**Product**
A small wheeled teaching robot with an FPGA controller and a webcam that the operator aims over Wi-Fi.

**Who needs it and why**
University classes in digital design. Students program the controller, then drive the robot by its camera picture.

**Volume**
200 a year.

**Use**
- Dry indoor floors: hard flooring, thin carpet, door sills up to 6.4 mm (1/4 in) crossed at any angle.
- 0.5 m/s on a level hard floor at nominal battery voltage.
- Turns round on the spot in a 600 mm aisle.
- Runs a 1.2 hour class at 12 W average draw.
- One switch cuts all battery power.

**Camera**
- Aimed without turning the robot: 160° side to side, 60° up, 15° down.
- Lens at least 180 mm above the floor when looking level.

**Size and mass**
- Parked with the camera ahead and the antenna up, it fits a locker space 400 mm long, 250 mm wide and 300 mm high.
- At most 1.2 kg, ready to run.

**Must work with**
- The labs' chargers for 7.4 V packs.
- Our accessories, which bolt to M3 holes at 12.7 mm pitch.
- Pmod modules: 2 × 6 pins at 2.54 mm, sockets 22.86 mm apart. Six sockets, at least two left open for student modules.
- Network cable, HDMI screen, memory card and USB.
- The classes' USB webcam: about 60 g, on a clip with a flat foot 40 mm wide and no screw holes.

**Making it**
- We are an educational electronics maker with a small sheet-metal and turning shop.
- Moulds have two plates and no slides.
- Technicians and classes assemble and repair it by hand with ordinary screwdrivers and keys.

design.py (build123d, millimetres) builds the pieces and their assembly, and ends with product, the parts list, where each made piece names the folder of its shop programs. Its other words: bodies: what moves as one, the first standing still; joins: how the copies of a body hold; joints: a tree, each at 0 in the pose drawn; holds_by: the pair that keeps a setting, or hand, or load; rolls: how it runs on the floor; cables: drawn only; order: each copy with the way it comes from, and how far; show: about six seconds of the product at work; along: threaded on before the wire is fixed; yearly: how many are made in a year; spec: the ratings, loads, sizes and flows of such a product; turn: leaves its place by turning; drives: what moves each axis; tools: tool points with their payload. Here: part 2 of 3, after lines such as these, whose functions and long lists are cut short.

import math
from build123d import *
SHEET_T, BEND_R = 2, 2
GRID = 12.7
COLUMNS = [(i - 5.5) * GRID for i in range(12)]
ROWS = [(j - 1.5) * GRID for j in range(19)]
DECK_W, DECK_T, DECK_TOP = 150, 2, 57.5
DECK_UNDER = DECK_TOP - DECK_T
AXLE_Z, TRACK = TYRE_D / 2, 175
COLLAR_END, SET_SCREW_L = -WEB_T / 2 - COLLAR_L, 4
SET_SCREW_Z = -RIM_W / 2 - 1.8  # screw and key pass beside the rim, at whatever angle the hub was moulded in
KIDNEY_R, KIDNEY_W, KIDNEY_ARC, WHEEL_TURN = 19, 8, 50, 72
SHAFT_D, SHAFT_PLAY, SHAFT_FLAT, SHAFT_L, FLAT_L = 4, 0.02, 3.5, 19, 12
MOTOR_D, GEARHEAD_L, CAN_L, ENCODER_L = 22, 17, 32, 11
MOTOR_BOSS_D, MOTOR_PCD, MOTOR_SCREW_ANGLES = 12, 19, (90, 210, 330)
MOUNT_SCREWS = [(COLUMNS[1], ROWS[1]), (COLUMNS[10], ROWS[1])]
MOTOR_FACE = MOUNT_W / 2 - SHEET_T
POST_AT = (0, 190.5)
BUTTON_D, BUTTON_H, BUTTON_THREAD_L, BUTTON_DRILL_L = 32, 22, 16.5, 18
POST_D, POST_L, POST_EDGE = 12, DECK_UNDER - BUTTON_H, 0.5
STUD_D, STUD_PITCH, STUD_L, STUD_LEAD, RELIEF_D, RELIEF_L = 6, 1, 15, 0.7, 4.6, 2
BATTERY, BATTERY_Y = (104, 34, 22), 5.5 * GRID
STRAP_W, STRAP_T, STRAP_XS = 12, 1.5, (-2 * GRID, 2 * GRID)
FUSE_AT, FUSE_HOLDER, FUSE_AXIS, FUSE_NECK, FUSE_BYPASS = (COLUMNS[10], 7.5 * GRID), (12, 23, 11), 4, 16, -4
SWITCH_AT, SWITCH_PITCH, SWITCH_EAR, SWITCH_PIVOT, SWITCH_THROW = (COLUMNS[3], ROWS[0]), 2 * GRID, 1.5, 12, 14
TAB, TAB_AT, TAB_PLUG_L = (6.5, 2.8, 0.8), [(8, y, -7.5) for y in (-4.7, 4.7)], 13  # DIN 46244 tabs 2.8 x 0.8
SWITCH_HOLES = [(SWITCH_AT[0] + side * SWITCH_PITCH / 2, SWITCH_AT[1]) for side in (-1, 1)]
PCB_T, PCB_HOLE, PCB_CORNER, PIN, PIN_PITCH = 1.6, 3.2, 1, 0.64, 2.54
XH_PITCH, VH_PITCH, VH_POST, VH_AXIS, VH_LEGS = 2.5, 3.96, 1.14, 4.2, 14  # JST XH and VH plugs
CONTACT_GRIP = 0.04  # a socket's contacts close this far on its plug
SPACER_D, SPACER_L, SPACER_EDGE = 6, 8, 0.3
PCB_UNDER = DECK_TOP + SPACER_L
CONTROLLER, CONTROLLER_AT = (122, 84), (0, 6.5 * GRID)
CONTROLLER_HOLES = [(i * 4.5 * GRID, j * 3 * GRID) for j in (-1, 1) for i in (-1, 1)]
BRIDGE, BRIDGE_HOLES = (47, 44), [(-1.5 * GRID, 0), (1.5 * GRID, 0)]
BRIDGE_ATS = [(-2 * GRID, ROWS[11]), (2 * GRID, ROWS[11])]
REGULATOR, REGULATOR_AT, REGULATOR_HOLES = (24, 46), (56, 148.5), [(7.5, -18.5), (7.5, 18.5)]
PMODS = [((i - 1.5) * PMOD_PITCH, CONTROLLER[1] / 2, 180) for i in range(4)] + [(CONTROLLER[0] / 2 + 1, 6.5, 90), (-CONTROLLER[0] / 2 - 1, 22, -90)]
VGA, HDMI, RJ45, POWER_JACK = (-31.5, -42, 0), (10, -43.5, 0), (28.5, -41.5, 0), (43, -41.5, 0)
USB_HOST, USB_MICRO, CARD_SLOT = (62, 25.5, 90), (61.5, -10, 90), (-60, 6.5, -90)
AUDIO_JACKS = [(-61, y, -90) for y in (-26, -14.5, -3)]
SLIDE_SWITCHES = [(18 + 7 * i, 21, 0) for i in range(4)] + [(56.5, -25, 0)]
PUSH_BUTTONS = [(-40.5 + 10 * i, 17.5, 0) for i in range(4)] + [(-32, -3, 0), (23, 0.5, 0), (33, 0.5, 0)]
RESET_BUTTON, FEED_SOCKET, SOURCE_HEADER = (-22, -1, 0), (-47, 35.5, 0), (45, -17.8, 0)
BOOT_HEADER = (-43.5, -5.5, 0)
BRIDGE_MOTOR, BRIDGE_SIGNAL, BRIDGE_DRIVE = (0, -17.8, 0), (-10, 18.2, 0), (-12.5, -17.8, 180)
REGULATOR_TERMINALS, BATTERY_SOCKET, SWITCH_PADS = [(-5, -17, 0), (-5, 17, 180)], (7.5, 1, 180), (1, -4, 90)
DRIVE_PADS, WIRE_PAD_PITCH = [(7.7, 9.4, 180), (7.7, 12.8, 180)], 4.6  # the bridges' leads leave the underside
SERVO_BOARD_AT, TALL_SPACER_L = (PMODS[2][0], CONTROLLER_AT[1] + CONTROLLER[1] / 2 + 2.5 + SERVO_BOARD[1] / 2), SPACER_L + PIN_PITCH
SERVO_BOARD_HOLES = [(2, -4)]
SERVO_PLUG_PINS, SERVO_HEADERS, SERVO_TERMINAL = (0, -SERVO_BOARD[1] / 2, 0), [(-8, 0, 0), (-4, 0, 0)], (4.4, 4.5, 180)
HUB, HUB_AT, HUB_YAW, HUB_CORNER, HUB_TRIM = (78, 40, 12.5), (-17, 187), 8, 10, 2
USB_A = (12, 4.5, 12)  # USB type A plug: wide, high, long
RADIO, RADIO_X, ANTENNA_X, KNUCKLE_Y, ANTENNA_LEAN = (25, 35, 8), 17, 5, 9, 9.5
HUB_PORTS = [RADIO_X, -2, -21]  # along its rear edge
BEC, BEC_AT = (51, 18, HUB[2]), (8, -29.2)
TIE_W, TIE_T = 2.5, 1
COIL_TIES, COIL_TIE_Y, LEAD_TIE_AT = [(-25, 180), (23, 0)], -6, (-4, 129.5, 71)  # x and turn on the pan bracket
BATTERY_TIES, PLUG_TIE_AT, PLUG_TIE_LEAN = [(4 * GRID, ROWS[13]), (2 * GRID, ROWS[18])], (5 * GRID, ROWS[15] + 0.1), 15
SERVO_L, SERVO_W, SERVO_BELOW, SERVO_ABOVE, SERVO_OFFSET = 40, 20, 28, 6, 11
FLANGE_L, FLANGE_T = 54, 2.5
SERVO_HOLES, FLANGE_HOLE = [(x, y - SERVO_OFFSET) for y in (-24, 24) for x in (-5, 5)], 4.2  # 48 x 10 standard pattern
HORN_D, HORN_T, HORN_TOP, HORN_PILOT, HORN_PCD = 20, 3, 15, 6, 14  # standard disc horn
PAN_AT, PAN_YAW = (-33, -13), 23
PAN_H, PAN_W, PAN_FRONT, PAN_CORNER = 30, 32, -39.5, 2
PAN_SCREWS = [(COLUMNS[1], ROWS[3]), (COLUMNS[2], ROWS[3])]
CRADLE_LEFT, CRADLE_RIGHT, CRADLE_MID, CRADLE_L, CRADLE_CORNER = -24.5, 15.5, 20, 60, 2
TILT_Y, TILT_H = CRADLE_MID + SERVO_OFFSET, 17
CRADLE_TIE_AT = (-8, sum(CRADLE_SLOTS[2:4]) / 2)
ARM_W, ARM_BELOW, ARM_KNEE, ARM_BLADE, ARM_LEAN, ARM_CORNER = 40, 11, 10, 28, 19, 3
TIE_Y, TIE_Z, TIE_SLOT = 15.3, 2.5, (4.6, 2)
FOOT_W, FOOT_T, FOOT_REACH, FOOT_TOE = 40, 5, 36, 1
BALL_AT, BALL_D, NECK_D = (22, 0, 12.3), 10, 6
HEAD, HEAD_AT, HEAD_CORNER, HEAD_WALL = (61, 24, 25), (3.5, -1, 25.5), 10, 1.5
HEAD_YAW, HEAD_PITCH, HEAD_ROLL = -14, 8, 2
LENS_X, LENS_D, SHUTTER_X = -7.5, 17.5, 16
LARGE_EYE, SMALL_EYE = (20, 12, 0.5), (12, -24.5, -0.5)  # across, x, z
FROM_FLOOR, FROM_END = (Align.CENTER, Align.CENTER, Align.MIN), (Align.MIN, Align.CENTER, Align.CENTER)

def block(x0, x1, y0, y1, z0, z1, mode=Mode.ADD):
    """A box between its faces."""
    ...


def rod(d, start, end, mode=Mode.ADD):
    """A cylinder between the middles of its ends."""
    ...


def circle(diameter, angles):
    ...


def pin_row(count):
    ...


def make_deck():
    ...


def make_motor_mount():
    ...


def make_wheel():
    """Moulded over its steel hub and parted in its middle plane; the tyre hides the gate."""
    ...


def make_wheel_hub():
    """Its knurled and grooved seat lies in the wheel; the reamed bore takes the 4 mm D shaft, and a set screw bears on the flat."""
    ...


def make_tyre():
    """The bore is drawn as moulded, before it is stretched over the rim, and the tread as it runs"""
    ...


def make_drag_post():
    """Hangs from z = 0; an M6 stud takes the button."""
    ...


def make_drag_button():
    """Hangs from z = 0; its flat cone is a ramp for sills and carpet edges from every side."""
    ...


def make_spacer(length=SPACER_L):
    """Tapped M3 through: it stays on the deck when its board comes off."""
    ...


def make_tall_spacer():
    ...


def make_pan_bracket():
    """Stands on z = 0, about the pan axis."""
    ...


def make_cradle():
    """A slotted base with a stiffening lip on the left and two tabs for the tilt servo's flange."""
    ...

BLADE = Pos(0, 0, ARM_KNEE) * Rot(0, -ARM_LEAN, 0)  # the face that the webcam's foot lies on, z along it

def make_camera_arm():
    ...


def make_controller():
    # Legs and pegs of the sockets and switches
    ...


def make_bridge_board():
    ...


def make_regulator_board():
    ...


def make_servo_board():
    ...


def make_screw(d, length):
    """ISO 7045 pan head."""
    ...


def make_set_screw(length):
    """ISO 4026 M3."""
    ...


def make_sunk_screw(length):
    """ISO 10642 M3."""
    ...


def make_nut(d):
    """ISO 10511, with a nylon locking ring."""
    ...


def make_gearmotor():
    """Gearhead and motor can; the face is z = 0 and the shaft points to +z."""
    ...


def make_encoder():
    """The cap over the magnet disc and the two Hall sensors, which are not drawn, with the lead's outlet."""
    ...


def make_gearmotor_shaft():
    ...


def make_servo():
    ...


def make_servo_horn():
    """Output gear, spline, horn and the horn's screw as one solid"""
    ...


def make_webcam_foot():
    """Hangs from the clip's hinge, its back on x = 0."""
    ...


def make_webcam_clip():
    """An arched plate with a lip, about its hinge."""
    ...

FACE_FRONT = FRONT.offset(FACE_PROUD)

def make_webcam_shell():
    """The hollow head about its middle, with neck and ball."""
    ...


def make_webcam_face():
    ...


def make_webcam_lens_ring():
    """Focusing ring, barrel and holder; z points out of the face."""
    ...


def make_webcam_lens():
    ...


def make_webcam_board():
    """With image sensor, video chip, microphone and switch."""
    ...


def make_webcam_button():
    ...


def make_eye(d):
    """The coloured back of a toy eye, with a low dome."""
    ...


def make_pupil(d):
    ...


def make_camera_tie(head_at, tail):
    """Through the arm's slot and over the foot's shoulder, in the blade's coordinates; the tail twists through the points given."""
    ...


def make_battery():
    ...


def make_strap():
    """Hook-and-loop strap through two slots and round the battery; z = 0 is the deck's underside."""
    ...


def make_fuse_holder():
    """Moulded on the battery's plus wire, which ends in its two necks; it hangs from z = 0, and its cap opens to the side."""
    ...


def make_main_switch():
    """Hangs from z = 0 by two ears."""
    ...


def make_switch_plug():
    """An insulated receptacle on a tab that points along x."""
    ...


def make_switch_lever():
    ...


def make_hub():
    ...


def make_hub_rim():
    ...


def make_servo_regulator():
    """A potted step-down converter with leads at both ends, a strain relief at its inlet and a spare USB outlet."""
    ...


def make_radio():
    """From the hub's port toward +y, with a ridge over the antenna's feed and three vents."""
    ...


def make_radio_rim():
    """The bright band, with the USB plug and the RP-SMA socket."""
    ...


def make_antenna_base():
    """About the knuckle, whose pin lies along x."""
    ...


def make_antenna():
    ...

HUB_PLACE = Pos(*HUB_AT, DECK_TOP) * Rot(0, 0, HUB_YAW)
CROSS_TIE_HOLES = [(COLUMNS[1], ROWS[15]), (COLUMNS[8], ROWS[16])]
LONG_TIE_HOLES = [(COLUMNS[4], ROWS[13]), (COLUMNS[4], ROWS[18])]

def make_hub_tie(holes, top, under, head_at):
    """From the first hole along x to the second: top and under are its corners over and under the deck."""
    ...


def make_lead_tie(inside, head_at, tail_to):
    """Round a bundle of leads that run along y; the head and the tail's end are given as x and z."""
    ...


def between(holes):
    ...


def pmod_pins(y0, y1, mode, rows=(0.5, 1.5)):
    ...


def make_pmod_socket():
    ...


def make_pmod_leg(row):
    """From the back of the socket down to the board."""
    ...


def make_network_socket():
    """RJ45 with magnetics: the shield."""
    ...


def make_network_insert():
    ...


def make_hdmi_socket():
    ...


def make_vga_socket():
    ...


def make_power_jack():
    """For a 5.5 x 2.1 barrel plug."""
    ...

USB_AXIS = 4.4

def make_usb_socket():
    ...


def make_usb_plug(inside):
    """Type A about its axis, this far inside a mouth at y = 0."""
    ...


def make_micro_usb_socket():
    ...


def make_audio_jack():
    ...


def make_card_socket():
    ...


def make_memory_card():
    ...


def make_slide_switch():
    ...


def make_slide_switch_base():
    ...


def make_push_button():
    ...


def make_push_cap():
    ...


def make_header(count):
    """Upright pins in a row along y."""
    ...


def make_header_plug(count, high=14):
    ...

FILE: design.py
def make_angled_header():
    """Six pins that stand out over a board's edge at y = 0."""
    with BuildPart() as header:
        block(-7.6, 7.6, -2.5, 0, 0, PIN_PITCH)
        pmod_pins(-8.5, 1.8, Mode.ADD, rows=(0.5,))
        for x in pin_row(6):
            block(x - PIN / 2, x + PIN / 2, 1.8 - PIN, 1.8, 0, PIN_PITCH / 2)
    return header.part


def make_pmod_plug():
    """The twelve-pole end of the split cable, with its shrink sleeve."""
    with BuildPart() as plug:
        block(-7.7, 7.7, -2.5, 0, 0.1, 5)
        block(-7.7, 7.7, -20, -3.3, 0.1, 5)
        pmod_pins(-4, 6, Mode.ADD)
        for y, wide, high in ((-20, 13, 4.6), (-30, 8, 4.8), (-52, 7.5, 4.6)):
            with BuildSketch(Plane.XZ.offset(-y)):
                with Locations((0, PIN_PITCH)):
                    RectangleRounded(wide, high, 2)
        loft(ruled=True)
    return plug.part


def make_terminal():
    """Two screw clamps 5 mm apart, about its middle."""
    with BuildPart() as terminal:
        with BuildSketch(Plane.YZ):
            Polygon((-3.8, 0), (3.8, 0), (3.8, 7), (2.6, 10), (-2.4, 10), (-3.8, 6.5), align=None)
        extrude(amount=5.1, both=True)
        for x in (-2.5, 2.5):
            block(x - 1.5, x + 1.5, -3.8, 1.5, 1.2, 5, Mode.SUBTRACT)
            rod(3.6, (x, 0, 10), (x, 0, 8), Mode.SUBTRACT)
            block(x - 1.6, x + 1.6, -0.3, 0.3, 7.3, 8, Mode.SUBTRACT)
    return terminal.part


def make_motor_socket():
    """JST PH, six poles, upright."""
    with BuildPart() as socket:
        block(-6.95, 6.95, -2.25, 2.25, 0, 6)
        block(CONTACT_GRIP / 2 - 6.4, 6.4 - CONTACT_GRIP / 2, -1.7, 1.7, 1.5, 6, Mode.SUBTRACT)
        block(-4.5, 4.5, -2.25, -1.7, 2.5, 6, Mode.SUBTRACT)
    return socket.part


def make_motor_plug():
    with BuildPart() as plug:
        block(-6.4, 6.4, -1.7, 1.7, 1.5, 8)
        block(-4.4, 4.4, -2.25, -1.7, 2.6, 8)
        block(-6.9, 6.9, -2.25, 2.25, 7, 8)
    return plug.part


def make_xh_socket(poles):
    """JST XH, upright; its slots key the plug."""
    half = XH_PITCH * (poles - 1) / 2
    with BuildPart() as socket:
        block(-half - 2.45, half + 2.45, -3.4, 2.35, 0, 7)
        block(CONTACT_GRIP / 2 - half - 1.65, half + 1.65 - CONTACT_GRIP / 2, -2.6, 1.55, 2, 7, Mode.SUBTRACT)
        for x in (-half - 0.25, half + 0.25):
            block(x - 0.7, x + 0.7, 1.55, 2.35, 3, 7, Mode.SUBTRACT)
    return socket.part


XH_TOP = 9.8


def make_xh_plug(poles):
    half = XH_PITCH * (poles - 1) / 2
    with BuildPart() as plug:
        block(-half - 1.65, half + 1.65, -2.6, 1.55, 2, XH_TOP)
        for x in (-half - 0.25, half + 0.25):
            block(x - 0.5, x + 0.5, 1.55, 2.2, 3.2, XH_TOP)
        block(-half - 2.35, half + 2.35, -3.3, 1.55, XH_TOP - 1, XH_TOP)
    return plug.part


VH_W, VH_WAFER, VH_TOP, VH_PLUG_L = 7.86, 6.8, 8.5, 13  # JST B2PS-VH and VHR-2N
BATTERY_SLEEVE = [(VH_WAFER - VH_PLUG_L, VH_AXIS, 7, 4), (-14, 5.2, 6, 4), (-30, 6.5, 5, 3.4)]  # y, z, wide, high


def vh_posts(size, mode=Mode.ADD):
    for x in (-VH_PITCH / 2, VH_PITCH / 2):
        block(x - size / 2, x + size / 2, -0.9, VH_LEGS + size / 2, VH_AXIS - size / 2, VH_AXIS + size / 2, mode)


def make_battery_socket():
    """Two posts in a wafer, under a wall whose barb takes the plug's latch."""
    with BuildPart() as socket:
        with BuildSketch(Plane.YZ):
            Polygon((0.6, VH_TOP - 1.1), (VH_WAFER, VH_TOP - 1.1), (VH_WAFER, VH_TOP), (2.6, VH_TOP), (2.4, VH_TOP + 0.6), (0.6, VH_TOP), align=None)
        extrude(amount=2.88, both=True)
        block(-VH_W / 2, VH_W / 2, VH_WAFER, VH_WAFER + 3.2, 0, VH_TOP)
        vh_posts(VH_POST)
        with Locations((0, VH_LEGS)), GridLocations(VH_PITCH, 0, 2, 1):
            Box(VH_POST, VH_POST, VH_AXIS, align=FROM_FLOOR)
    return socket.part


def make_battery_plug():
    """Its latch is its key: turned over, it meets the board."""
    back, top = VH_WAFER - VH_PLUG_L, VH_TOP - 1.2
    with BuildPart() as plug:
        block(-VH_W / 2, VH_W / 2, back, VH_WAFER, 2 * VH_AXIS - top, top)
        vh_posts(VH_POST - CONTACT_GRIP, Mode.SUBTRACT)
        with BuildSketch(Plane.YZ):
            Polygon((-3, top), (-1.8, top), (-1.8, VH_TOP + 0.8), (2.5, VH_TOP + 0.8), (2.7, VH_TOP + 0.1), (4.4, VH_TOP + 0.8), (4.4, VH_TOP + 1.8),
                    (back, VH_TOP + 1.8), (back, VH_TOP + 0.8), (-3, VH_TOP + 0.8), align=None)
        extrude(amount=2, both=True)
    return plug.part


def make_battery_sleeve():
    with BuildPart() as sleeve:
        for y, z, wide, high in BATTERY_SLEEVE:
            with BuildSketch(Plane.XZ.offset(-y)):
                with Locations((0, z)):
                    RectangleRounded(wide, high, 1.5)
        loft(ruled=True)
    return sleeve.part


# ---------------------------------------------------------------- places

FLIP = Rot(180, 0, 0)
PAN_BASE = Pos(*PAN_AT, DECK_TOP) * Rot(0, 0, PAN_YAW)
PAN_SERVO = PAN_BASE * Pos(0, 0, PAN_H)
CRADLE = PAN_SERVO * Pos(0, 0, HORN_TOP)
TILT_SERVO = CRADLE * Pos(CRADLE_RIGHT, TILT_Y, TILT_H) * Rot(0, 90, 0)
ARM = CRADLE * Pos(CRADLE_RIGHT + HORN_TOP, TILT_Y, TILT_H)
FOOT = ARM * BLADE * Pos(0, 0, FOOT_REACH)
CLIP = FOOT * Rot(0, ARM_LEAN, 0)
NECK = CLIP * Pos(BALL_AT) * Rot(0, 0, HEAD_YAW) * Rot(-HEAD_PITCH, HEAD_ROLL, 0)
CAMERA = NECK * Pos(HEAD_AT)
ON_FACE = CAMERA * FACE_FRONT.location
MOTORS = [Location(Plane((side * MOTOR_FACE, 0, AXLE_Z), (0, side, 0), (side, 0, 0))) for side in (-1, 1)]
SHAFTS = [motor * Rot(0, 0, side * WHEEL_TURN) for side, motor in zip((-1, 1), MOTORS)]
WHEELS = [shaft * Pos(0, 0, TRACK / 2 - MOTOR_FACE) for shaft in SHAFTS]
CONTROLLER_PLACE = Pos(*CONTROLLER_AT, PCB_UNDER)
REGULATOR_PLACE = Pos(*REGULATOR_AT, PCB_UNDER)
BRIDGE_PLACES = [Pos(*at, DECK_UNDER - SPACER_L) * Rot(0, 180, 0) for at in BRIDGE_ATS]
SERVO_BOARD_PLACE = Pos(*SERVO_BOARD_AT, DECK_TOP + TALL_SPACER_L)
SERVO_BOARD_SCREW = SERVO_BOARD_PLACE * Pos(SERVO_BOARD_HOLES[0])
RADIO_PLACE = HUB_PLACE * Pos(RADIO_X, HUB[1] / 2, HUB[2] / 2)
KNUCKLE = RADIO_PLACE * Pos(ANTENNA_X, RADIO[1] + KNUCKLE_Y, 0) * Rot(0, ANTENNA_LEAN, 0)
SWITCH = Pos(*SWITCH_AT, DECK_UNDER)
FUSE = Pos(*FUSE_AT, DECK_UNDER)
CRADLE_TIE = CRADLE * Pos(CRADLE_TIE_AT) * Rot(0, 0, 90)
LEAD_TIE = Pos(LEAD_TIE_AT) * Rot(0, -30, 0) * Rot(0, 0, 90)


def on(board, spot):
    """The place of a part on a board's top."""
    x, y, turn = spot
    return board * Pos(x, y, PCB_T) * Rot(0, 0, turn)


def main(spot):
    return on(CONTROLLER_PLACE, spot)


CARD = CONTROLLER_PLACE * Pos(*CARD_SLOT[:2]) * Rot(0, 0, CARD_SLOT[2]) * Rot(0, 180, 0)
CAMERA_PLUG = HUB_PLACE * Pos(HUB_PORTS[2], HUB[1] / 2, HUB[2] / 2) * Rot(0, 0, 180)
BOARD_SCREWS = [CONTROLLER_PLACE * Pos(hole) for hole in CONTROLLER_HOLES] + [REGULATOR_PLACE * Pos(hole) for hole in REGULATOR_HOLES]
BOARD_SCREWS += [board * Pos(hole) for board in BRIDGE_PLACES for hole in BRIDGE_HOLES]
FLANGE_SCREWS = [servo * Pos(hole) for servo in (PAN_SERVO, TILT_SERVO) for hole in SERVO_HOLES]
FOOT_SCREWS = [Pos(*at, DECK_TOP) for at in PAN_SCREWS]
HORN_SCREWS = [PAN_SERVO * Pos(side * HORN_PCD / 2, 0, HORN_TOP + SHEET_T) for side in (1, -1)]
HORN_SCREWS += [TILT_SERVO * Pos(0, side * HORN_PCD / 2, HORN_TOP + SHEET_T) for side in (1, -1)]
TERMINALS = [on(REGULATOR_PLACE, spot) for spot in REGULATOR_TERMINALS] + [on(SERVO_BOARD_PLACE, SERVO_TERMINAL)]
BATTERY_PLUG = on(REGULATOR_PLACE, BATTERY_SOCKET)

if __name__ == "__main__":
    wheel, wheel_hub, tyre, spacer, bridge = make_wheel(), make_wheel_hub(), make_tyre(), make_spacer(), make_bridge_board()
    gearmotor, encoder, shaft, servo, horn = make_gearmotor(), make_encoder(), make_gearmotor_shaft(), make_servo(), make_servo_horn()
    m2x5, m3x5, m3x6, m3x10, m4x10 = make_screw(2, 5), make_screw(3, 5), make_screw(3, 6), make_screw(3, 10), make_screw(4, 10)
    set_screw, sunk_screw, m3_nut, m4_nut, strap = make_set_screw(SET_SCREW_L), make_sunk_screw(8), make_nut(3), make_nut(4), make_strap()
    pmod, short_leg, long_leg, audio, terminal = make_pmod_socket(), make_pmod_leg(0), make_pmod_leg(1), make_audio_jack(), make_terminal()
    slide, slide_base, push, cap = make_slide_switch(), make_slide_switch_base(), make_push_button(), make_push_cap()
    header_3, plug_3, jumper, switch_plug = make_header(3), make_header_plug(3), make_header_plug(2, 6.5), make_switch_plug()
    motor_socket, motor_plug, drive_socket, drive_plug = make_motor_socket(), make_motor_plug(), make_xh_socket(2), make_xh_plug(2)
    signal_socket, signal_plug = make_xh_socket(6), make_xh_plug(6)
    cross_tie = make_hub_tie(CROSS_TIE_HOLES, [(2.9, HUB[2]), (80.6, HUB[2])], [], 26)
    long_tie = make_hub_tie(LONG_TIE_HOLES, [(2, HUB[2]), (26, HUB[2]), (29.3, HUB[2] + TIE_T), (32.4, HUB[2] + TIE_T), (36, HUB[2]), (61, HUB[2])],
                            [(26, -DECK_T), (29.3, -DECK_T - TIE_T), (32.4, -DECK_T - TIE_T), (36, -DECK_T)], 50)
    front_tie = make_camera_tie(18, [(5.4, 18, 4), (4.7, 0, 4), (2.8, -8, 3.4), (-1.2, -19, 2.2)])
    rear_tie = make_camera_tie(14, [(5.5, 14, 3.6), (11.5, 24, 4)])
    edge_tie = make_lead_tie([(1, -DECK_T), (6, -DECK_T), (9.5, -5), (13.5, -3), (12, 3), (7, 4.5), (5, 0), (1, 0)], (0, 2.4), (-3, 3))
    switch_tie = make_lead_tie([(1, -DECK_T), (5.3, -DECK_T), (5.3, 3), (1, 3)], (7.7, 1), (7.7, -4))
    coil_tie = make_lead_tie([(-1, 10), (0.7, 9.3), (2.1, 10.4), (1, 19), (-0.7, 19.7), (-2.1, 18.6)], (-3.4, 12), (-6, 17))
    cradle_tie = make_lead_tie([(-1.55, SHEET_T), (-1.55, 0), (-1.7, -2.4), (-0.7, -3.4), (0.7, -3.4), (1.7, -2.4), (1.55, 0), (1.55, SHEET_T)], (3.7, -1.9), (8, -1.9))
    lead_tie = make_lead_tie(circle(4.3, range(0, 360, 45)), (0, 4), (0, 29))
    battery_tie = make_lead_tie([(-5.35, 0), (-5.35, -DECK_T), (-2, -4.2), (2, -4.2), (5.35, -DECK_T), (5.35, 0)], (-4.9, 2.2), (-8, 2.2))
    fuse_tie = make_lead_tie([(1 - GRID, DECK_T), (1 - GRID, -FUSE_HOLDER[2]), (GRID - 1, -FUSE_HOLDER[2]), (GRID - 1, DECK_T)], (0, -13.2), (4, -13.2))
    plug_tie = make_lead_tie([(-5.85, -1.35), (5.85, -1.35), (5.85, 1.35), (2.8, 18.4), (1.5, 19.5), (-1.5, 19.5), (-2.8, 18.4), (-5.85, 1.35)], (0, 21.7), (-21, 34.5))
    assembly = Compound(children=[
        Pos(0, 0, DECK_UNDER) * make_deck(),  # Deck-1
        Pos(0, 0, DECK_UNDER) * make_motor_mount(),  # Motor mount-1
        *[Pos(*at, DECK_TOP) * m4x10 for at in MOUNT_SCREWS],  # Mount screw
        *[Pos(*at, DECK_UNDER - SHEET_T) * FLIP * m4_nut for at in MOUNT_SCREWS],  # Mount nut
        *[place * gearmotor for place in MOTORS],  # Gearmotor
        *[place * encoder for place in MOTORS],  # Encoder
        *[place * shaft for place in SHAFTS],  # Gearmotor shaft
        *[place * Rot(0, 0, a) * Pos(MOTOR_PCD / 2, 0, SHEET_T) * m2x5 for place in MOTORS for a in MOTOR_SCREW_ANGLES],  # Motor screw
        *[place * wheel for place in WHEELS],  # Wheel
        *[place * wheel_hub for place in WHEELS],  # Wheel hub
        *[place * Pos(SHAFT_FLAT - SHAFT_D / 2 + SET_SCREW_L, 0, SET_SCREW_Z) * Rot(0, 90, 0) * set_screw for place in WHEELS],  # Set screw
        *[place * tyre for place in WHEELS],  # Tyre
        Pos(*POST_AT, DECK_UNDER) * make_drag_post(),  # Drag post-1
        Pos(*POST_AT, BUTTON_H) * make_drag_button(),  # Drag button-1
        Pos(*POST_AT, DECK_TOP) * make_sunk_screw(10),  # Post screw-1
        Pos(0, BATTERY_Y, DECK_UNDER - BATTERY[2] / 2) * make_battery(),  # Battery-1
        *[Pos(x, BATTERY_Y, DECK_UNDER) * Rot(0, 0, 90) * strap for x in STRAP_XS],  # Battery strap
        FUSE * make_fuse_holder(),  # Fuse holder-1
        SWITCH * make_main_switch(),  # Main switch-1
        *[SWITCH * Pos(at) * switch_plug for at in TAB_AT],  # Switch plug
        SWITCH * Pos(0, 0, -SWITCH_PIVOT) * Rot(0, SWITCH_THROW, 0) * make_switch_lever(),  # Switch lever-1
        *[Pos(*at, DECK_TOP) * sunk_screw for at in SWITCH_HOLES],  # Switch screw
        *[place * Pos(0, 0, -SPACER_L) * spacer for place in BOARD_SCREWS],  # Spacer
        *[place * Pos(0, 0, PCB_T) * m3x5 for place in BOARD_SCREWS],  # Board screw
        *[place * Pos(0, 0, -SPACER_L - DECK_T) * FLIP * m3x6 for place in BOARD_SCREWS],  # Spacer screw
        *[place * Pos(0, 0, -SHEET_T) * FLIP * m3_nut for place in FLANGE_SCREWS],  # Nut
        *[place * Pos(0, 0, -DECK_T) * FLIP * m3_nut for place in FOOT_SCREWS],  # Nut
        *[Pos(*at, DECK_UNDER - SWITCH_EAR) * FLIP * m3_nut for at in SWITCH_HOLES],  # Nut
        *[place * Pos(0, 0, FLANGE_T) * m3x10 for place in FLANGE_SCREWS],  # Bracket screw
        *[place * Pos(0, 0, SHEET_T) * m3x10 for place in FOOT_SCREWS],  # Bracket screw
        PAN_BASE * make_pan_bracket(),  # Pan bracket-1
        *[place * servo for place in (PAN_SERVO, TILT_SERVO)],  # Servo
        *[place * horn for place in (PAN_SERVO, TILT_SERVO)],  # Servo horn
        CRADLE * make_cradle(),  # Cradle-1
        ARM * make_camera_arm(),  # Camera arm-1
        HORN_SCREWS[0] * m3x5,  # Bright horn screw-1
        *[place * m3x5 for place in HORN_SCREWS[1:]],  # Horn screw
        FOOT * make_webcam_foot(),  # Webcam foot-1
        ARM * BLADE * Pos(0, -TIE_Y) * front_tie,  # Front camera tie-1
        ARM * BLADE * Pos(0, TIE_Y) * rear_tie,  # Rear camera tie-1
        CLIP * make_webcam_clip(),  # Webcam clip-1
        CAMERA * make_webcam_shell(),  # Webcam shell-1
        CAMERA * make_webcam_face(),  # Webcam face-1
        CAMERA * make_webcam_board(),  # Webcam board-1
        CAMERA * make_webcam_button(),  # Webcam button-1
        ON_FACE * Pos(LENS_X, 0) * make_webcam_lens_ring(),  # Webcam lens ring-1
        ON_FACE * Pos(LENS_X, 0) * make_webcam_lens(),  # Webcam lens-1
        ON_FACE * Pos(LARGE_EYE[1:]) * make_eye(LARGE_EYE[0]),  # Large eye-1
        ON_FACE * Pos(LARGE_EYE[1:]) * make_pupil(LARGE_EYE[0]),  # Large pupil-1
        ON_FACE * Pos(SMALL_EYE[1:]) * make_eye(SMALL_EYE[0]),  # Small eye-1
        ON_FACE * Pos(SMALL_EYE[1:]) * make_pupil(SMALL_EYE[0]),  # Small pupil-1
        CONTROLLER_PLACE * make_controller(),  # Controller-1
        *[main(spot) * pmod for spot in PMODS],  # Pmod socket
        *[main(spot) * Pos(x, 0) * short_leg for spot in PMODS for x in pin_row(6)],  # Pmod short leg
        *[main(spot) * Pos(x, 0) * long_leg for spot in PMODS for x in pin_row(6)],  # Pmod long leg
        main(VGA) * make_vga_socket(),  # VGA socket-1
        main(HDMI) * make_hdmi_socket(),  # HDMI socket-1
        main(RJ45) * make_network_socket(),  # Network socket-1
        main(RJ45) * make_network_insert(),  # Network insert-1
        main(POWER_JACK) * make_power_jack(),  # Power jack-1
        main(USB_HOST) * make_usb_socket(),  # USB socket-1
        main(USB_HOST) * Pos(0, 0, USB_AXIS) * make_usb_plug(9),  # Hub plug-1
        main(USB_MICRO) * make_micro_usb_socket(),  # Micro USB socket-1
        *[main(spot) * audio for spot in AUDIO_JACKS],  # Audio jack
        CARD * make_card_socket(),  # Card socket-1
        CARD * make_memory_card(),  # Memory card-1
        *[main(spot) * slide for spot in SLIDE_SWITCHES],  # Slide switch
        *[main(spot) * slide_base for spot in SLIDE_SWITCHES],  # Slide switch base
        *[main(spot) * push for spot in (*PUSH_BUTTONS, RESET_BUTTON)],  # Push button
        *[main(spot) * cap for spot in PUSH_BUTTONS],  # Push cap
        main(RESET_BUTTON) * cap,  # Reset cap-1
        main(FEED_SOCKET) * make_xh_socket(2),  # Feed socket-1
        main(FEED_SOCKET) * make_xh_plug(2),  # Feed plug-1
        main(PMODS[3]) * make_pmod_plug(),  # Pmod plug-1
        *[place * bridge for place in BRIDGE_PLACES],  # Bridge board
        *[on(place, BRIDGE_MOTOR) * motor_socket for place in BRIDGE_PLACES],  # Motor socket
        *[on(place, BRIDGE_MOTOR) * motor_plug for place in BRIDGE_PLACES],  # Motor plug
        *[on(place, BRIDGE_SIGNAL) * signal_socket for place in BRIDGE_PLACES],  # Signal socket
        *[on(place, BRIDGE_SIGNAL) * signal_plug for place in BRIDGE_PLACES],  # Signal plug
        *[on(place, BRIDGE_DRIVE) * drive_socket for place in BRIDGE_PLACES],  # Drive socket
        *[on(place, BRIDGE_DRIVE) * drive_plug for place in BRIDGE_PLACES],  # Drive plug
        REGULATOR_PLACE * make_regulator_board(),  # Regulator board-1
        BATTERY_PLUG * make_battery_socket(),  # Battery socket-1
        BATTERY_PLUG * make_battery_plug(),  # Battery plug-1
        BATTERY_PLUG * make_battery_sleeve(),  # Battery sleeve-1
        SERVO_BOARD_PLACE * make_servo_board(),  # Servo board-1
        SERVO_BOARD_SCREW * Pos(0, 0, -TALL_SPACER_L) * make_tall_spacer(),  # Tall spacer-1
        SERVO_BOARD_SCREW * Pos(0, 0, PCB_T) * m3x6,  # Servo board screw-1
        SERVO_BOARD_SCREW * Pos(0, 0, -TALL_SPACER_L - DECK_T) * FLIP * m3x6,  # Spacer screw-11
        on(SERVO_BOARD_PLACE, SERVO_PLUG_PINS) * make_angled_header(),  # Angled header-1
        *[on(SERVO_BOARD_PLACE, spot) * header_3 for spot in SERVO_HEADERS],  # Three-pin header
        *[main(spot) * header_3 for spot in (SOURCE_HEADER, BOOT_HEADER)],  # Three-pin header
        *[main(spot) * Pos(0, PIN_PITCH / 2) * jumper for spot in (SOURCE_HEADER, BOOT_HEADER)],  # Jumper
        *[on(SERVO_BOARD_PLACE, spot) * plug_3 for spot in SERVO_HEADERS],  # Servo plug
        *[place * terminal for place in TERMINALS],  # Terminal
        HUB_PLACE * make_hub(),  # Hub-1
        HUB_PLACE * make_hub_rim(),  # Hub rim-1
        CAMERA_PLUG * make_usb_plug(USB_A[2]),  # Webcam plug-1
        HUB_PLACE * Pos(BEC_AT) * make_servo_regulator(),  # Servo regulator-1
        between(CROSS_TIE_HOLES) * cross_tie,  # Cross tie-1
        between(LONG_TIE_HOLES) * long_tie,  # Long tie-1
        Pos(COLUMNS[-1], ROWS[7], DECK_TOP) * edge_tie,  # Edge tie-1
        Pos(COLUMNS[-1], ROWS[10], DECK_TOP) * switch_tie,  # Switch tie-1
        *[PAN_BASE * Pos(x, COIL_TIE_Y) * Rot(0, 0, turn) * coil_tie for x, turn in COIL_TIES],  # Coil tie
        LEAD_TIE * lead_tie,  # Lead tie-1
        CRADLE_TIE * cradle_tie,  # Cradle tie-1
        *[Pos(*at, DECK_TOP) * battery_tie for at in BATTERY_TIES],  # Battery tie
        FUSE * Rot(0, 0, 90) * fuse_tie,  # Fuse tie-1
        Pos(*PLUG_TIE_AT, DECK_TOP - DECK_T / 2) * Rot(-PLUG_TIE_LEAN, 0, 0) * plug_tie,  # Plug tie-1
        RADIO_PLACE * make_radio(),  # Radio-1
        RADIO_PLACE * make_radio_rim(),  # Radio rim-1
        KNUCKLE * make_antenna_base(),  # Antenna base-1
        KNUCKLE * make_antenna(),  # Antenna-1
    ])


def bought(name, finish, grams, material=None, **more):
    return {"bought": name, "finish": finish, "grams": grams, **({"material": material} if material else {}), **more}


def tapped(d, pitch, holes, z0, z1):
    return [{"male": False, "d": d, "pitch": pitch, "from": [x, y, z0], "to": [x, y, z1]} for x, y in holes]


GEARMOTOR = "DC gear motor 22 mm, 6 V 2 A stall, 53:1, 150 rpm, with Hall encoder"
SERVO = "standard hobby servo 5 V 0.8 A stall, 0.34 N m, with aluminium disc horn"
WEBCAM = "USB webcam 720p 5 V 1 W with friction clip and ball neck"
HUB_UNIT, RADIO_UNIT, ANTENNA_UNIT = "USB 2.0 hub 5 V, three ports, with lead", "USB Wi-Fi adapter 5 V 1.5 W", "swivel antenna 2.4 GHz 5 dBi RP-SMA, friction knuckle"
MAIN_SWITCH, PMOD_UNIT, RJ45_UNIT = "toggle switch 30 V 10 A with ears, 2.8 mm tabs and red lever", "socket 2 x 6, 2.54 mm, angled", "RJ45 socket with gigabit magnetics"
SLIDE_UNIT, PUSH_UNIT, VH_PLUG = "slide switch SPDT 30 V 3 A", "tactile switch 4.5 x 4.5", "JST VH plug, 2 poles, 10 A, with shrink sleeve"
SMA = {"d": 6.35, "pitch": 0.706}  # RP-SMA, 1/4-36
BLACK, BRIGHT = "black plastic", "nickel"

PIECES = {
    "Deck": {"folder": "deck", "material": "aluminium 5052-H32", "finish": "#1673dc paint"},
    "Motor mount": {"folder": "motor_mount", "material": "aluminium 5052-H32", "finish": "aluminium"},
    "Wheel": {"folder": "wheel", "material": "ABS", "finish": BLACK},
    "Wheel hub": {"folder": "wheel_hub", "material": "free-cutting steel 11SMnPb30", "finish": "blackened steel"},
    "Tyre": {"folder": "tyre", "material": "silicone", "finish": "#b4b6aa rubber"},

    "Drag post": {"folder": "drag_post", "material": "aluminium 6061-T6", "finish": "aluminium",
                  "threads": [{"male": True, "d": STUD_D, "pitch": STUD_PITCH, "from": [0, 0, -POST_L - RELIEF_L], "to": [0, 0, -POST_L - STUD_L]}]},
    "Drag button": {"folder": "drag_button", "material": "acetal (POM)", "finish": "white plastic", "threads": tapped(STUD_D, STUD_PITCH, [(0, 0)], 0, -BUTTON_THREAD_L)},
    "Spacer": {"folder": "spacer", "material": "aluminium 6061-T6", "finish": "aluminium"},
    "Tall spacer": {"folder": "tall_spacer", "material": "aluminium 6061-T6", "finish": "aluminium"},
    "Pan bracket": {"folder": "pan_bracket", "material": "aluminium 5052-H32", "finish": "#1e1e20 paint"},
    "Cradle": {"folder": "cradle", "material": "aluminium 5052-H32", "finish": "#1e1e20 paint"},
    "Camera arm": {"folder": "camera_arm", "material": "aluminium 5052-H32", "finish": "#1e1e20 paint"},
    "Controller": {"folder": "controller", "material": "FR4", "finish": "#2a6e4c plastic"},
    "Bridge board": {"folder": "bridge_board", "material": "FR4", "finish": "#2a6e4c plastic"},
    "Regulator board": {"folder": "regulator_board", "material": "FR4", "finish": "#2a6e4c plastic"},
    "Servo board": {"folder": "servo_board", "material": "FR4", "finish": "#2a6e4c plastic"},
    # Nuts lock themselves; screws in tapped metal go in with medium thread-locker.
    "Mount screw": {"bought": "ISO7045 M4x10", "finish": "zinc steel"},
    "Mount nut": {"bought": "ISO10511 M4", "finish": "zinc steel"},
    "Motor screw": {"bought": "ISO7045 M2x5", "finish": "zinc steel"},
    "Set screw": {"bought": "ISO4026 M3x4", "finish": "blackened steel"},
    "Post screw": {"bought": "ISO10642 M3x10", "finish": "zinc steel"},
    "Switch screw": {"bought": "ISO10642 M3x8", "finish": "blackened steel"},
    "Board screw": {"bought": "ISO7045 M3x5", "finish": "zinc steel"},
    "Spacer screw": {"bought": "ISO7045 M3x6", "finish": "zinc steel"},
    "Servo board screw": {"bought": "ISO7045 M3x6", "finish": "blackened steel"},
    "Bracket screw": {"bought": "ISO7045 M3x10", "finish": "zinc steel"},
    "Bright horn screw": {"bought": "ISO7045 M3x5", "finish": "zinc steel"},
    "Horn screw": {"bought": "ISO7045 M3x5", "finish": "blackened steel"},
    "Nut": {"bought": "ISO10511 M3", "finish": "zinc steel"},
    "Gearmotor": bought(GEARMOTOR, "zinc steel", 66, "steel", threads=tapped(2, 0.4, circle(MOTOR_PCD, MOTOR_SCREW_ANGLES), 0, -5)),
    "Encoder": bought(GEARMOTOR, BLACK, 5),
    "Gearmotor shaft": bought(GEARMOTOR, "steel", 4, "steel"),
    "Servo": bought(SERVO, "#202022 plastic", 38),
    "Servo horn": bought(SERVO, "#1e1e20 paint", 5, "aluminium", threads=tapped(3, 0.5, circle(HORN_PCD, (0, 90, 180, 270)), HORN_TOP, HORN_TOP - HORN_T)),
    "Battery": bought("lithium polymer pack 2S 7.4 V 2800 mAh 20 A with protection board and thermistor", "#3a3d44 plastic", 160),
    "Battery strap": bought("hook-and-loop strap 12 x 200", "black fabric", 2, "fabric"),
    "Fuse holder": bought("in-line holder with 7.5 A mini blade fuse", BLACK, 6),
    "Main switch": bought(MAIN_SWITCH, BLACK, 6),
    "Switch lever": bought(MAIN_SWITCH, "#c8231a plastic", 1),
    "Switch plug": bought("insulated push-on receptacle 2.8 x 0.8, 10 A", "#c8231a plastic", 0.4),
    "Webcam foot": bought(WEBCAM, BLACK, 14),
    "Webcam clip": bought(WEBCAM, "#141416 plastic", 16),
    "Webcam shell": bought(WEBCAM, "#141416 plastic", 15),
    "Webcam face": bought(WEBCAM, "#6a6868 plastic", 2),
    "Webcam board": bought(WEBCAM, "#2a6e4c plastic", 5),
    "Webcam button": bought(WEBCAM, "chrome", 0.3),
    "Webcam lens ring": bought(WEBCAM, BLACK, 3),
    "Webcam lens": bought(WEBCAM, "#0a0c16 plastic", 0.3, "glass"),
    "Webcam plug": bought("USB A plug of the webcam's lead", BLACK, 7),
    "Large eye": bought("self-adhesive toy eye 20 mm", "#dc46a0 plastic", 0.5),
    "Large pupil": bought("self-adhesive toy eye 20 mm", "#262228 plastic", 0.1),
    "Small eye": bought("self-adhesive toy eye 12 mm", "#dc46a0 plastic", 0.2),
    "Small pupil": bought("self-adhesive toy eye 12 mm", "#262228 plastic", 0.05),
    "Front camera tie": bought("cable tie 4 x 150", "#17a080 plastic", 0.7, "PA6"),
    "Rear camera tie": bought("cable tie 4 x 150", "#17a080 plastic", 0.6, "PA6"),
    "Cross tie": bought("cable tie 2.5 x 250", "white plastic", 0.7, "PA6"),
    "Long tie": bought("cable tie 2.5 x 200", "white plastic", 0.6, "PA6"),
    "Edge tie": bought("cable tie 2.5 x 100", "#1c9a48 plastic", 0.3, "PA6"),
    "Switch tie": bought("cable tie 2.5 x 100", "#1c9a48 plastic", 0.3, "PA6"),
    "Coil tie": bought("cable tie 2.5 x 100", "#3c9a78 plastic", 0.3, "PA6"),
    "Lead tie": bought("cable tie 2.5 x 100", "#1c9a48 plastic", 0.3, "PA6"),
    "Cradle tie": bought("cable tie 2.5 x 100", BLACK, 0.1, "PA6"),
    "Battery tie": bought("cable tie 2.5 x 100", "white plastic", 0.2, "PA6"),
    "Fuse tie": bought("cable tie 2.5 x 100", "white plastic", 0.3, "PA6"),
    "Plug tie": bought("releasable cable tie 2.5 x 100", BLACK, 0.3, "PA6"),
    "Hub": bought(HUB_UNIT, "#55565a plastic", 30),
    "Hub rim": bought(HUB_UNIT, "#e2e2e0 plastic", 8),
    "Hub plug": bought("USB A plug of the hub's lead", "#262628 plastic", 7),
    "Servo regulator": bought("potted step-down converter 6 to 16 V in, reverse-protected, 5 V 3 A out", "#3c3c40 plastic", 22),
    "Radio": bought(RADIO_UNIT, "#2c2c2e plastic", 8),
    "Radio rim": bought(RADIO_UNIT, "#e2e2e0 plastic", 5, threads=[{"male": True, **SMA, "from": [ANTENNA_X, RADIO[1], 0], "to": [ANTENNA_X, RADIO[1] + 4, 0]}]),
    "Antenna base": bought(ANTENNA_UNIT, BLACK, 5, threads=[{"male": False, **SMA, "from": [0, -KNUCKLE_Y, 0], "to": [0, 4 - KNUCKLE_Y, 0]}]),
    "Antenna": bought(ANTENNA_UNIT, BLACK, 13),
    "Pmod socket": bought(PMOD_UNIT, "#2c2c2e plastic", 1),
    "Pmod short leg": {"bought": PMOD_UNIT, "finish": "brass", "material": "brass"},
    "Pmod long leg": {"bought": PMOD_UNIT, "finish": "brass", "material": "brass"},
    "VGA socket": bought("D-sub HD15 socket, angled", BRIGHT, 8, "steel"),
    "HDMI socket": bought("HDMI A socket", BRIGHT, 2, "steel"),
    "Network socket": bought(RJ45_UNIT, BRIGHT, 3, "brass"),
    "Network insert": bought(RJ45_UNIT, "#1c2f52 plastic", 2),
    "Power jack": bought("barrel socket 5.5 x 2.1, 3 A", BLACK, 1.5),
    "USB socket": bought("USB A socket, angled", BRIGHT, 2, "steel"),
    "Micro USB socket": bought("USB micro-B socket", BRIGHT, 0.3, "steel"),
    "Audio jack": bought("stereo socket 3.5 mm", BLACK, 0.6),
    "Card socket": bought("microSD socket", BRIGHT, 0.4, "steel"),
    "Memory card": bought("microSD card 8 GB", BLACK, 0.3),
    "Slide switch": bought(SLIDE_UNIT, "#222224 plastic", 0.8),
    "Slide switch base": bought(SLIDE_UNIT, "#a8742a plastic", 0.3),
    "Push button": bought(PUSH_UNIT, BRIGHT, 0.2),
    "Push cap": bought(PUSH_UNIT, BLACK, 0.03),
    "Reset cap": bought(PUSH_UNIT, "#d0604a plastic", 0.03),
    "Three-pin header": bought("pin header 1 x 3, 2.54 mm, 3 A", BLACK, 0.2),
    "Angled header": bought("pin header 1 x 6, 2.54 mm, angled", BLACK, 0.5),
    "Jumper": bought("jumper 2.54 mm, 3 A", "#4a6ae0 plastic", 0.2),
    "Feed socket": bought("JST XH socket, 2 poles, 3 A", "white plastic", 0.3),
    "Feed plug": bought("JST XH plug, 2 poles, 3 A", "white plastic", 0.2),
    "Servo plug": bought("servo plug 1 x 3, 2.54 mm, 3 A", BLACK, 0.6),
    "Drive socket": bought("JST XH socket, 2 poles, 3 A", "white plastic", 0.3),
    "Drive plug": bought("JST XH plug, 2 poles, 3 A", "white plastic", 0.2),
    "Signal socket": bought("JST XH socket, 6 poles", "white plastic", 0.8),
    "Signal plug": bought("JST XH plug, 6 poles", "white plastic", 0.6),
    "Pmod plug": bought("plug 2 x 6, 2.54 mm, of the split cable", "#3a3a3c plastic", 4),
    "Motor socket": bought("JST PH socket, 6 poles, 2 A", "white plastic", 0.5),
    "Motor plug": bought("JST PH plug, 6 poles, 2 A", "white plastic", 0.4),
    "Battery socket": bought("JST VH socket, 2 poles, angled, 10 A", BLACK, 1),
    "Battery plug": bought(VH_PLUG, BLACK, 1),
    "Battery sleeve": bought(VH_PLUG, "#c8231a rubber", 0.4),
    "Terminal": bought("screw terminal, 2 poles, 5 mm, 10 A", "#1d62c4 plastic", 1.6),
}


def copies(name, first, last=None):
    """Copies first to last, or the first so many."""
    return [f"{name}-{k}" for k in (range(first, last + 1) if last else range(1, first + 1))]


def point(place, *at):
    return tuple((place * Pos(*at)).position)


def way(place, *along):
    return tuple(Vector(point(place, *along)) - place.position)


def outlet(body, place, at, along, across, pitch):
    """Where wires leave a plug or a case: side by side, this far apart, counted along across."""
    return body, Vector(point(place, *at)), Vector(way(place, *along)), Vector(way(place, *across)), pitch


def route(body, *points, place=Location(), along=None):
    """Stops on a cable's way; along is its heading where a tie holds it."""
    return [(body, Vector(point(place, *at)), along and Vector(way(place, *along))) for at in points]


def harness(d, colours, start, between_ends, end):
    """Wires that lie side by side from one outlet to another; they twist over the last stops, so that each reaches its own pole."""
    stops = [start, *between_ends, end]
    ways = [((b[1] - a[1]).normalized() + (c[1] - b[1]).normalized()).normalized() if b[2] is None else b[2] for a, b, c in zip(stops, stops[1:], stops[2:])]
    ways = [start[2], *ways, -end[2]]
    sides = [start[3]]
    for heading in ways[1:]:
        level = heading.cross(Vector(0, 0, 1))
        side = level * math.copysign(0.6, level.dot(sides[-1])) + sides[-1]
        sides.append((side - heading * side.dot(heading)).normalized())
    twist = math.degrees(math.atan2(sides[-1].cross(end[3]).dot(ways[-1]), sides[-1].dot(end[3])))
    for k, share in ((-3, 1 / 3), (-2, 2 / 3), (-1, 1)):
        sides[k] = sides[k].rotate(Axis((0, 0, 0), ways[k]), twist * share)
    pitches = [start[4], *[d] * len(between_ends), end[4]]
    return [{"d": d, "finish": f"{colour} rubber",
             "through": [[body, list(at + side * pitch * (k - (len(colours) - 1) / 2)), list(heading)] for (body, at, *_), heading, side, pitch in zip(stops, ways, sides, pitches)]}
            for k, colour in enumerate(colours)]


def clamp(k):
    """The two mouths of a screw terminal, plus first."""
    return outlet("chassis", TERMINALS[k], (0, 1.5, 3.25), (0, -1, 0), (1, 0, 0), 5)


def xh_top(place):
    return outlet("chassis", place, (0, 0, XH_TOP), (0, 0, 1), (1, 0, 0), XH_PITCH)


def drive_pads(k):
    return outlet("chassis", on(REGULATOR_PLACE, DRIVE_PADS[k]), (0, 0, -PCB_T), (0, 0, -1), (-1, 0, 0), WIRE_PAD_PITCH)


def fuse_neck(side):
    """The plus wire ends in the holder, and the minus wire passes beside it."""
    return outlet("chassis", FUSE, ((FUSE_AXIS + FUSE_BYPASS) / 2, side * FUSE_NECK, -FUSE_HOLDER[2] / 2), (0, side, 0), (-1, 0, 0), FUSE_AXIS - FUSE_BYPASS)


def plug_top(place):
    return outlet("chassis", place, (0, 0, 16.5), (0, 0, 1), (0, 1, 0), PIN_PITCH)


def servo_lead(body, place):
    return outlet(body, place, (0, SERVO_L / 2 - SERVO_OFFSET - 1.5, 4 - SERVO_BELOW), (0, 1, 0), (1, 0, 0), 1.3)


def usb_tail(place):
    return outlet("chassis", place, (0, -36, 0), (0, -1, 0), (1, 0, 0), 0)


def coil_turn(half, z):
    """One turn of the webcam's spare cable round the pan servo and the bracket's leg."""
    return [(-half, COIL_TIE_Y, z), (-20, 22, z), (-1, 31, z), (20.5, 22.5, z), (half - 2, COIL_TIE_Y, z), (15, -32, z), (0, -38.5, z), (-17, -32, z)]


POWER, SERVO_WIRES = ("#d8301c", "black"), ("white", "#b83a2a", "black")
MOTOR_WIRES = ("#d8301c", "black", "brown", "green", "blue", "purple")  # the motor's two, 3.3 V, ground, Hall A and B

# Rails
#   Battery 7.4 V: pack > 7.5 A fuse beside the pack > battery plug > main switch > the two bridges' leads and the regulator board's rear terminal.
#     The main switch cuts every rail from the battery, and nothing else can feed the drives.
#   Logic 5 V 5 A: step-down converter on the regulator board > front terminal > feed plug > source jumper > 3 A fuse > cut-off for reversed or too high a voltage >
#     controller (1.0, 1.8, 1.5 and 3.3 V are made there, in this order) > USB > hub. The jumper takes either the feed plug or the barrel socket, never both.
#   Servo 5 V 3 A: rear terminal > potted converter > servo board.
# Loads
#   Wheel motors, 2 A stall each: a MOSFET bridge each, with dead time, which limits its current to 2 A, and a resettable fuse for a jammed wheel;
#     80% duty gives their 6 V. Six-wire motor leads (motor, encoder supply, two Hall signals).
#   Bridges: the split cable from the fourth rear Pmod socket, a row for each. Each row carries enable, direction and the two Hall signals, through 200 ohms;
#     the socket's 3.3 V switches the bridge's logic and the encoder on, so nothing drives a controller that is off.
#   Pan and tilt servos, 0.8 A stall each: three-wire leads to the servo board in the third rear Pmod socket.
#   Webcam and radio: ports of the hub, whose lead goes to the controller's USB socket. The webcam's lead is tied under the cradle, between a loop for tilt and one for pan.
# Battery, feed, drive, signal and motor plugs are keyed; the servo and Pmod plugs are of the usual kinds, which are not. The leads of the bridges and the main switch
# are soldered in with the regulator board's parts, and end in plugs. Each screw clamp takes one wire in a ferrule, and what it feeds bears a swapped pair.
PACK_PLUS, PACK_MINUS = harness(2, POWER, outlet("chassis", Pos(BATTERY[0] / 2, BATTERY_Y - 12, 44), (0, 0, 0), (1, 0, 0), (0, 1, 0), 2.2),
                                route("chassis", (59, 66, 46)), fuse_neck(-1))
FUSED_PLUS, PLUG_MINUS = harness(2, POWER, fuse_neck(1),
                                 route("chassis", (56, 128, 50.5)) + route("chassis", (*BATTERY_TIES[0], DECK_UNDER - 1.1), along=(0, 1, 0))
                                 + route("chassis", (39, 178, 51)) + route("chassis", (*BATTERY_TIES[1], DECK_UNDER - 1.1), along=(0, 1, 0))
                                 + route("chassis", (26.5, 218, 55), (28.5, 220, 62), (36, 210, 71), (49, 197, 77), (60, 188, 75.5)),
                                 outlet("chassis", BATTERY_PLUG, (0, *BATTERY_SLEEVE[-1][:2]), (0, -1, 0), (-1, 0, 0), 2))
CABLES = [
    PACK_PLUS, FUSED_PLUS, PACK_MINUS | {"through": PACK_MINUS["through"] + PLUG_MINUS["through"]},
    *harness(1.8, POWER, outlet("chassis", on(REGULATOR_PLACE, SWITCH_PADS), (0, 0, 0), (0, 0, 1), (1, 0, 0), WIRE_PAD_PITCH),
             route("chassis", (58, 139, 79), (62, 128, 79.5), (68, 121, 74), (72, 117.5, 64)) + route("chassis", (73, ROWS[10], 59), along=(0, -1, 0))
             + route("chassis", (74.5, 88, 59), (78.5, 70, 58.5), (76, 62, 50), (62, 48, 47), (30, 34, 47),
                   (9, 24, 47), (6, 4, 48), (6, -10, 48), (-1, -18.5, 48)),
             outlet("chassis", SWITCH, (TAB_AT[0][0] + TAB_PLUG_L, 0, TAB_AT[0][2]), (1, 0, 0), (0, 1, 0), 2 * TAB_AT[1][1])),
    *harness(1.6, POWER, clamp(0),
             route("chassis", (51, 121, 73), (48, 120, 81), (40, 127, 85), (21, 130, 84), (6, 131, 80), (-6, 135.5, 72), (-22, 137, 68), (-38, 135, 69), (-45, 132, 77), (-47, 124, 85)),
             xh_top(main(FEED_SOCKET))),
    *harness(1.8, POWER, drive_pads(0),
             route("chassis", (67, 155, 60.5), (75, 150, 59.5), (80, 141, 55), (77, 133, 45), (66, 122, 34), (48, 109, 26)),
             xh_top(on(BRIDGE_PLACES[1], BRIDGE_DRIVE))),
    *harness(1.8, POWER, drive_pads(1),
             route("chassis", (68, 162.5, 60.5), (76, 166, 59.5), (83.5, 160, 56), (82.5, 140, 55), (83, 118, 62), (88, 95, 62), (84.6, 79, 58.6), (80.7, 70, 55.3),
                   (78, 66, 48), (73, 74, 41), (62, 89, 38), (40, 92, 38), (14, 92, 37), (2, 94, 32), (-7, 98, 27)),
             xh_top(on(BRIDGE_PLACES[0], BRIDGE_DRIVE))),
    *harness(1.6, POWER, clamp(1),
             route("chassis", (50, 176, 68), (43, 178, 62), (38, 163, 60), (26, 144, 60), (0, 139, 62), (-18, 135, 64), (-31, 133, 64.5), (-38, 137, 63.5)),
             outlet("chassis", HUB_PLACE * Pos(BEC_AT), (-6.8 - BEC[0] / 2, -11.8, 5.5), (-0.707, -0.707, 0), (0, 0, 1), 1.7)),
    *harness(1.4, POWER, outlet("chassis", HUB_PLACE * Pos(BEC_AT), (BEC[0] / 2, 0, 6), (1, 0, 0), (0, 1, 0), 1.5),
             route("chassis", (26.5, 163, 67), (25, 160, 74), (17, 153, 74)), clamp(2)),
    *harness(3.2, ["#e8e2cc"], outlet("chassis", main(PMODS[3]), (1.8, -52, PIN_PITCH), (0, -1, 0), (1, 0, 0), 0),
             route("chassis", (36, 190, 69.5), (41, 206, 68), (44, 221, 56), (43, 207, 44), (38, 174, 33), (36, 150, 25)), xh_top(on(BRIDGE_PLACES[1], BRIDGE_SIGNAL))),
    *harness(3.2, ["#e8e2cc"], outlet("chassis", main(PMODS[3]), (-1.8, -52, PIN_PITCH), (0, -1, 0), (1, 0, 0), 0),
             route("chassis", (41, 190, 69.5), (49, 206, 68), (52, 221, 54), (42, 208, 40), (18, 179, 34), (-1, 161, 28), (-11, 148, 25)),
             xh_top(on(BRIDGE_PLACES[0], BRIDGE_SIGNAL))),
    *[wire for side, motor, board in zip((-1, 1), MOTORS, BRIDGE_PLACES) for wire in harness(
        1.1, MOTOR_WIRES, outlet("chassis", motor, (0, 0, -GEARHEAD_L - CAN_L), (0, 0, -1), (0, 1, 0), 1.15),
        route("chassis", (12 * side, 0, 36), (6 * side, 7, 36), (7 * side, 28, 33), (13 * side, 58, 28), (23 * side, 82, 25), (25 * side, 95, 25)),
        outlet("chassis", on(board, BRIDGE_MOTOR), (0, 0, 8), (0, 0, 1), (-1, 0, 0), 2))],
    *harness(1.2, SERVO_WIRES, servo_lead("chassis", PAN_SERVO),
             route("chassis", (1, 13, 6), (8, 17.5, 9), (17, 17, 20), (24, 30, 27), place=PAN_BASE)
             + route("chassis", (-27, 45, 83), (-16, 54, 79), (7, 58, 75), (20, 67, 74), (42, 72, 74), (62, 73, 76), (67, 82, 83), (59, 102, 88), (39, 126, 93), (24, 135, 97), (12, 138, 94)),
             plug_top(on(SERVO_BOARD_PLACE, SERVO_HEADERS[1]))),
    *harness(1.2, SERVO_WIRES, servo_lead("cradle", TILT_SERVO),
             route("cradle", (-8.5, 45, 17), (-7, 55, 12), (4, 62, 4), (15, 51, -2), place=CRADLE)
             + route("chassis", (-2, 15, 90), (15, 7, 80), (32, 6, 76), (48, 12, 78), (56, 26, 84), (53, 41, 90), (37, 73, 96), (25, 102, 99), (14, 127, 100), (7, 137, 95)),
             plug_top(on(SERVO_BOARD_PLACE, SERVO_HEADERS[0]))),
    *harness(4, ["black"], usb_tail(main(USB_HOST) * Pos(0, 0, USB_AXIS)),
             route("chassis", (103, 117, 73), (96, 127, 79), (78, 124, 85), (58, 124, 88), (39, 123, 89), (22, 124, 86), (8, 127, 79), LEAD_TIE_AT, (-15, 130, 63), (-30, 128.5, 60),
                   (-54, 129, 60), (-68, 142, 60), (-71, 164, 61), (-67, 177, 63)),
             outlet("chassis", HUB_PLACE, (-HUB[0] / 2, 0, HUB[2] / 2), (-1, 0, 0), (0, 1, 0), 0)),
    *harness(3.4, ["#161618"], outlet("head", CAMERA, (0, 3, 0), (0, 1, 0), (1, 0, 0), 0),
             route("head", (0, 14, 0), (-3, 33, -15), place=CAMERA) + route("arm", (-7, 28, 32), place=ARM)
             + route("cradle", (-4, 55, 0), (-15, 49, -5), (-21, 37, -3.5), (-17, 26.5, -2.2), place=CRADLE)
             + route("cradle", (*CRADLE_TIE_AT, -1.7), place=CRADLE, along=(1, 0, 0))
             + route("chassis", (-4, 4, 80), (-2, -20, 71), (-6, -41, 72), (-25, -52, 69), (-47, -46, 71))
             + route("chassis", *coil_turn(29, 20.5), *coil_turn(24.5, 18), *coil_turn(25, 14.5), *coil_turn(25.5, 11), (-30, -5, 7), place=PAN_BASE)
             + route("chassis", (-71, 20, 60), (-73, 60, 59.5), (-74, 130, 59.5), (-76, 190, 60), (-73, 235, 62), (-64, 253, 63.5), (-51, 251, 63.7)),
             usb_tail(CAMERA_PLUG)),
]


def put(names, side, travel=20):
    return {"put": names.split(", ") if isinstance(names, str) else names, "from": list(side), "travel": travel}


UP, DOWN, LEFT, RIGHT, AHEAD, BEHIND = (0, 0, 1), (0, 0, -1), (-1, 0, 0), (1, 0, 0), (0, -1, 0), (0, 1, 0)
OUTBOARD, INBOARD, HUB_REAR = way(CRADLE, 1, 0, 0), way(CRADLE, -1, 0, 0), way(HUB_PLACE, 0, 1, 0)
HEAD_PARTS = [f"Webcam {part}-1" for part in ("shell", "face", "board", "button", "lens ring", "lens")]
EYES = ["Large eye-1", "Large pupil-1", "Small eye-1", "Small pupil-1"]
SOCKETS = [f"{name}-1" for name in ("VGA socket", "HDMI socket", "Power jack", "USB socket", "Micro USB socket", "Feed socket")] + copies("Audio jack", 3) + copies("Three-pin header", 3, 4)
UNITS = [*[(f"Pmod socket-{k}", *copies("Pmod short leg", 6 * k - 5, 6 * k), *copies("Pmod long leg", 6 * k - 5, 6 * k)) for k in range(1, 7)],
         *zip(copies("Slide switch base", 5), copies("Slide switch", 5)),
         *zip(copies("Push button", 8), copies("Push cap", 7) + ["Reset cap-1"]), ("Network socket-1", "Network insert-1")]
SOLDERED = {
    "Controller-1": SOCKETS + [unit[0] for unit in UNITS] + ["Card socket-1"],
    **{f"Bridge board-{k}": [f"{name} socket-{k}" for name in ("Motor", "Signal", "Drive")] for k in (1, 2)},
    "Regulator board-1": ["Battery socket-1", "Terminal-1", "Terminal-2"],
    "Servo board-1": ["Angled header-1", "Three-pin header-1", "Three-pin header-2", "Terminal-3"],
}
PLUGGED = [("Hub plug-1", "USB socket-1"), ("Memory card-1", "Card socket-1"), ("Feed plug-1", "Feed socket-1"), ("Pmod plug-1", "Pmod socket-4"),
           ("Angled header-1", "Pmod socket-3"), ("Radio rim-1", "Hub-1"), ("Webcam plug-1", "Hub-1"), *[(plug, "Main switch-1") for plug in copies("Switch plug", 2)],
           *[(f"{name} plug-{k}", f"{name} socket-{k}") for name in ("Motor", "Signal", "Drive") for k in (1, 2)],
           *zip(copies("Servo plug", 2) + copies("Jumper", 2), copies("Three-pin header", 4))]

ORDER = [
    {"put": ["Deck-1"]},
    put("Motor mount-1", DOWN), put(copies("Mount screw", 2), UP), put(copies("Mount nut", 2), DOWN),
    *[{"put": [f"Gearmotor-{k}", f"Encoder-{k}", f"Gearmotor shaft-{k}"], "path": [[21 * inward, 0, 0], [0, 0, -30]]} for k, inward in ((1, 1), (2, -1))],
    put(copies("Motor screw", 3), LEFT), put(copies("Motor screw", 4, 6), RIGHT),
    *[step for k, side in ((1, LEFT), (2, RIGHT)) for step in (
        {"group": f"wheel {k}", "steps": [{"put": [f"Wheel hub-{k}"]}, put(f"Wheel-{k}", side)]},  # moulded round the hub, not pushed on
        put(f"@wheel {k}", side), put(f"Set screw-{k}", way(WHEELS[k - 1], 1, 0, 0), 40), put(f"Tyre-{k}", side))],
    put("Drag post-1", DOWN), put("Post screw-1", UP), put("Drag button-1", DOWN),
    put("Main switch-1, Switch lever-1", DOWN), put(copies("Switch screw", 2), UP), put(copies("Nut", 11, 12), DOWN),
    put(copies("Spacer", 7, 10), DOWN), put(copies("Spacer screw", 7, 10), UP),
    put([*copies("Spacer", 6), "Tall spacer-1"], UP), put([*copies("Spacer screw", 6), "Spacer screw-11"], DOWN),
    *[{"group": f"bridge {k}", "steps": [{"put": [f"Bridge board-{k}"]}, put(SOLDERED[f"Bridge board-{k}"], DOWN)]} for k in (1, 2)],
    put("@bridge 1", DOWN), put("@bridge 2", DOWN), put(copies("Board screw", 7, 10), DOWN),
    put("Battery-1", DOWN), {"put": copies("Battery strap", 2), "in_place": "threaded"}, put("Fuse holder-1", DOWN), {"put": ["Fuse tie-1"], "in_place": "tied"},
    {"group": "pan", "steps": [{"put": ["Pan bracket-1"]}, put("Servo-1, Servo horn-1", UP, 40), put(copies("Bracket screw", 4), UP), put(copies("Nut", 4), DOWN, 40)]},
    put("@pan", UP), put(copies("Bracket screw", 9, 10), UP), put(copies("Nut", 9, 10), DOWN),
    {"group": "controller", "steps": [{"put": ["Controller-1"]}, put(SOCKETS, UP), *[put(list(unit), UP) for unit in UNITS], put("Card socket-1", DOWN),
                                      put(copies("Jumper", 2), UP), put("Memory card-1", LEFT)]},
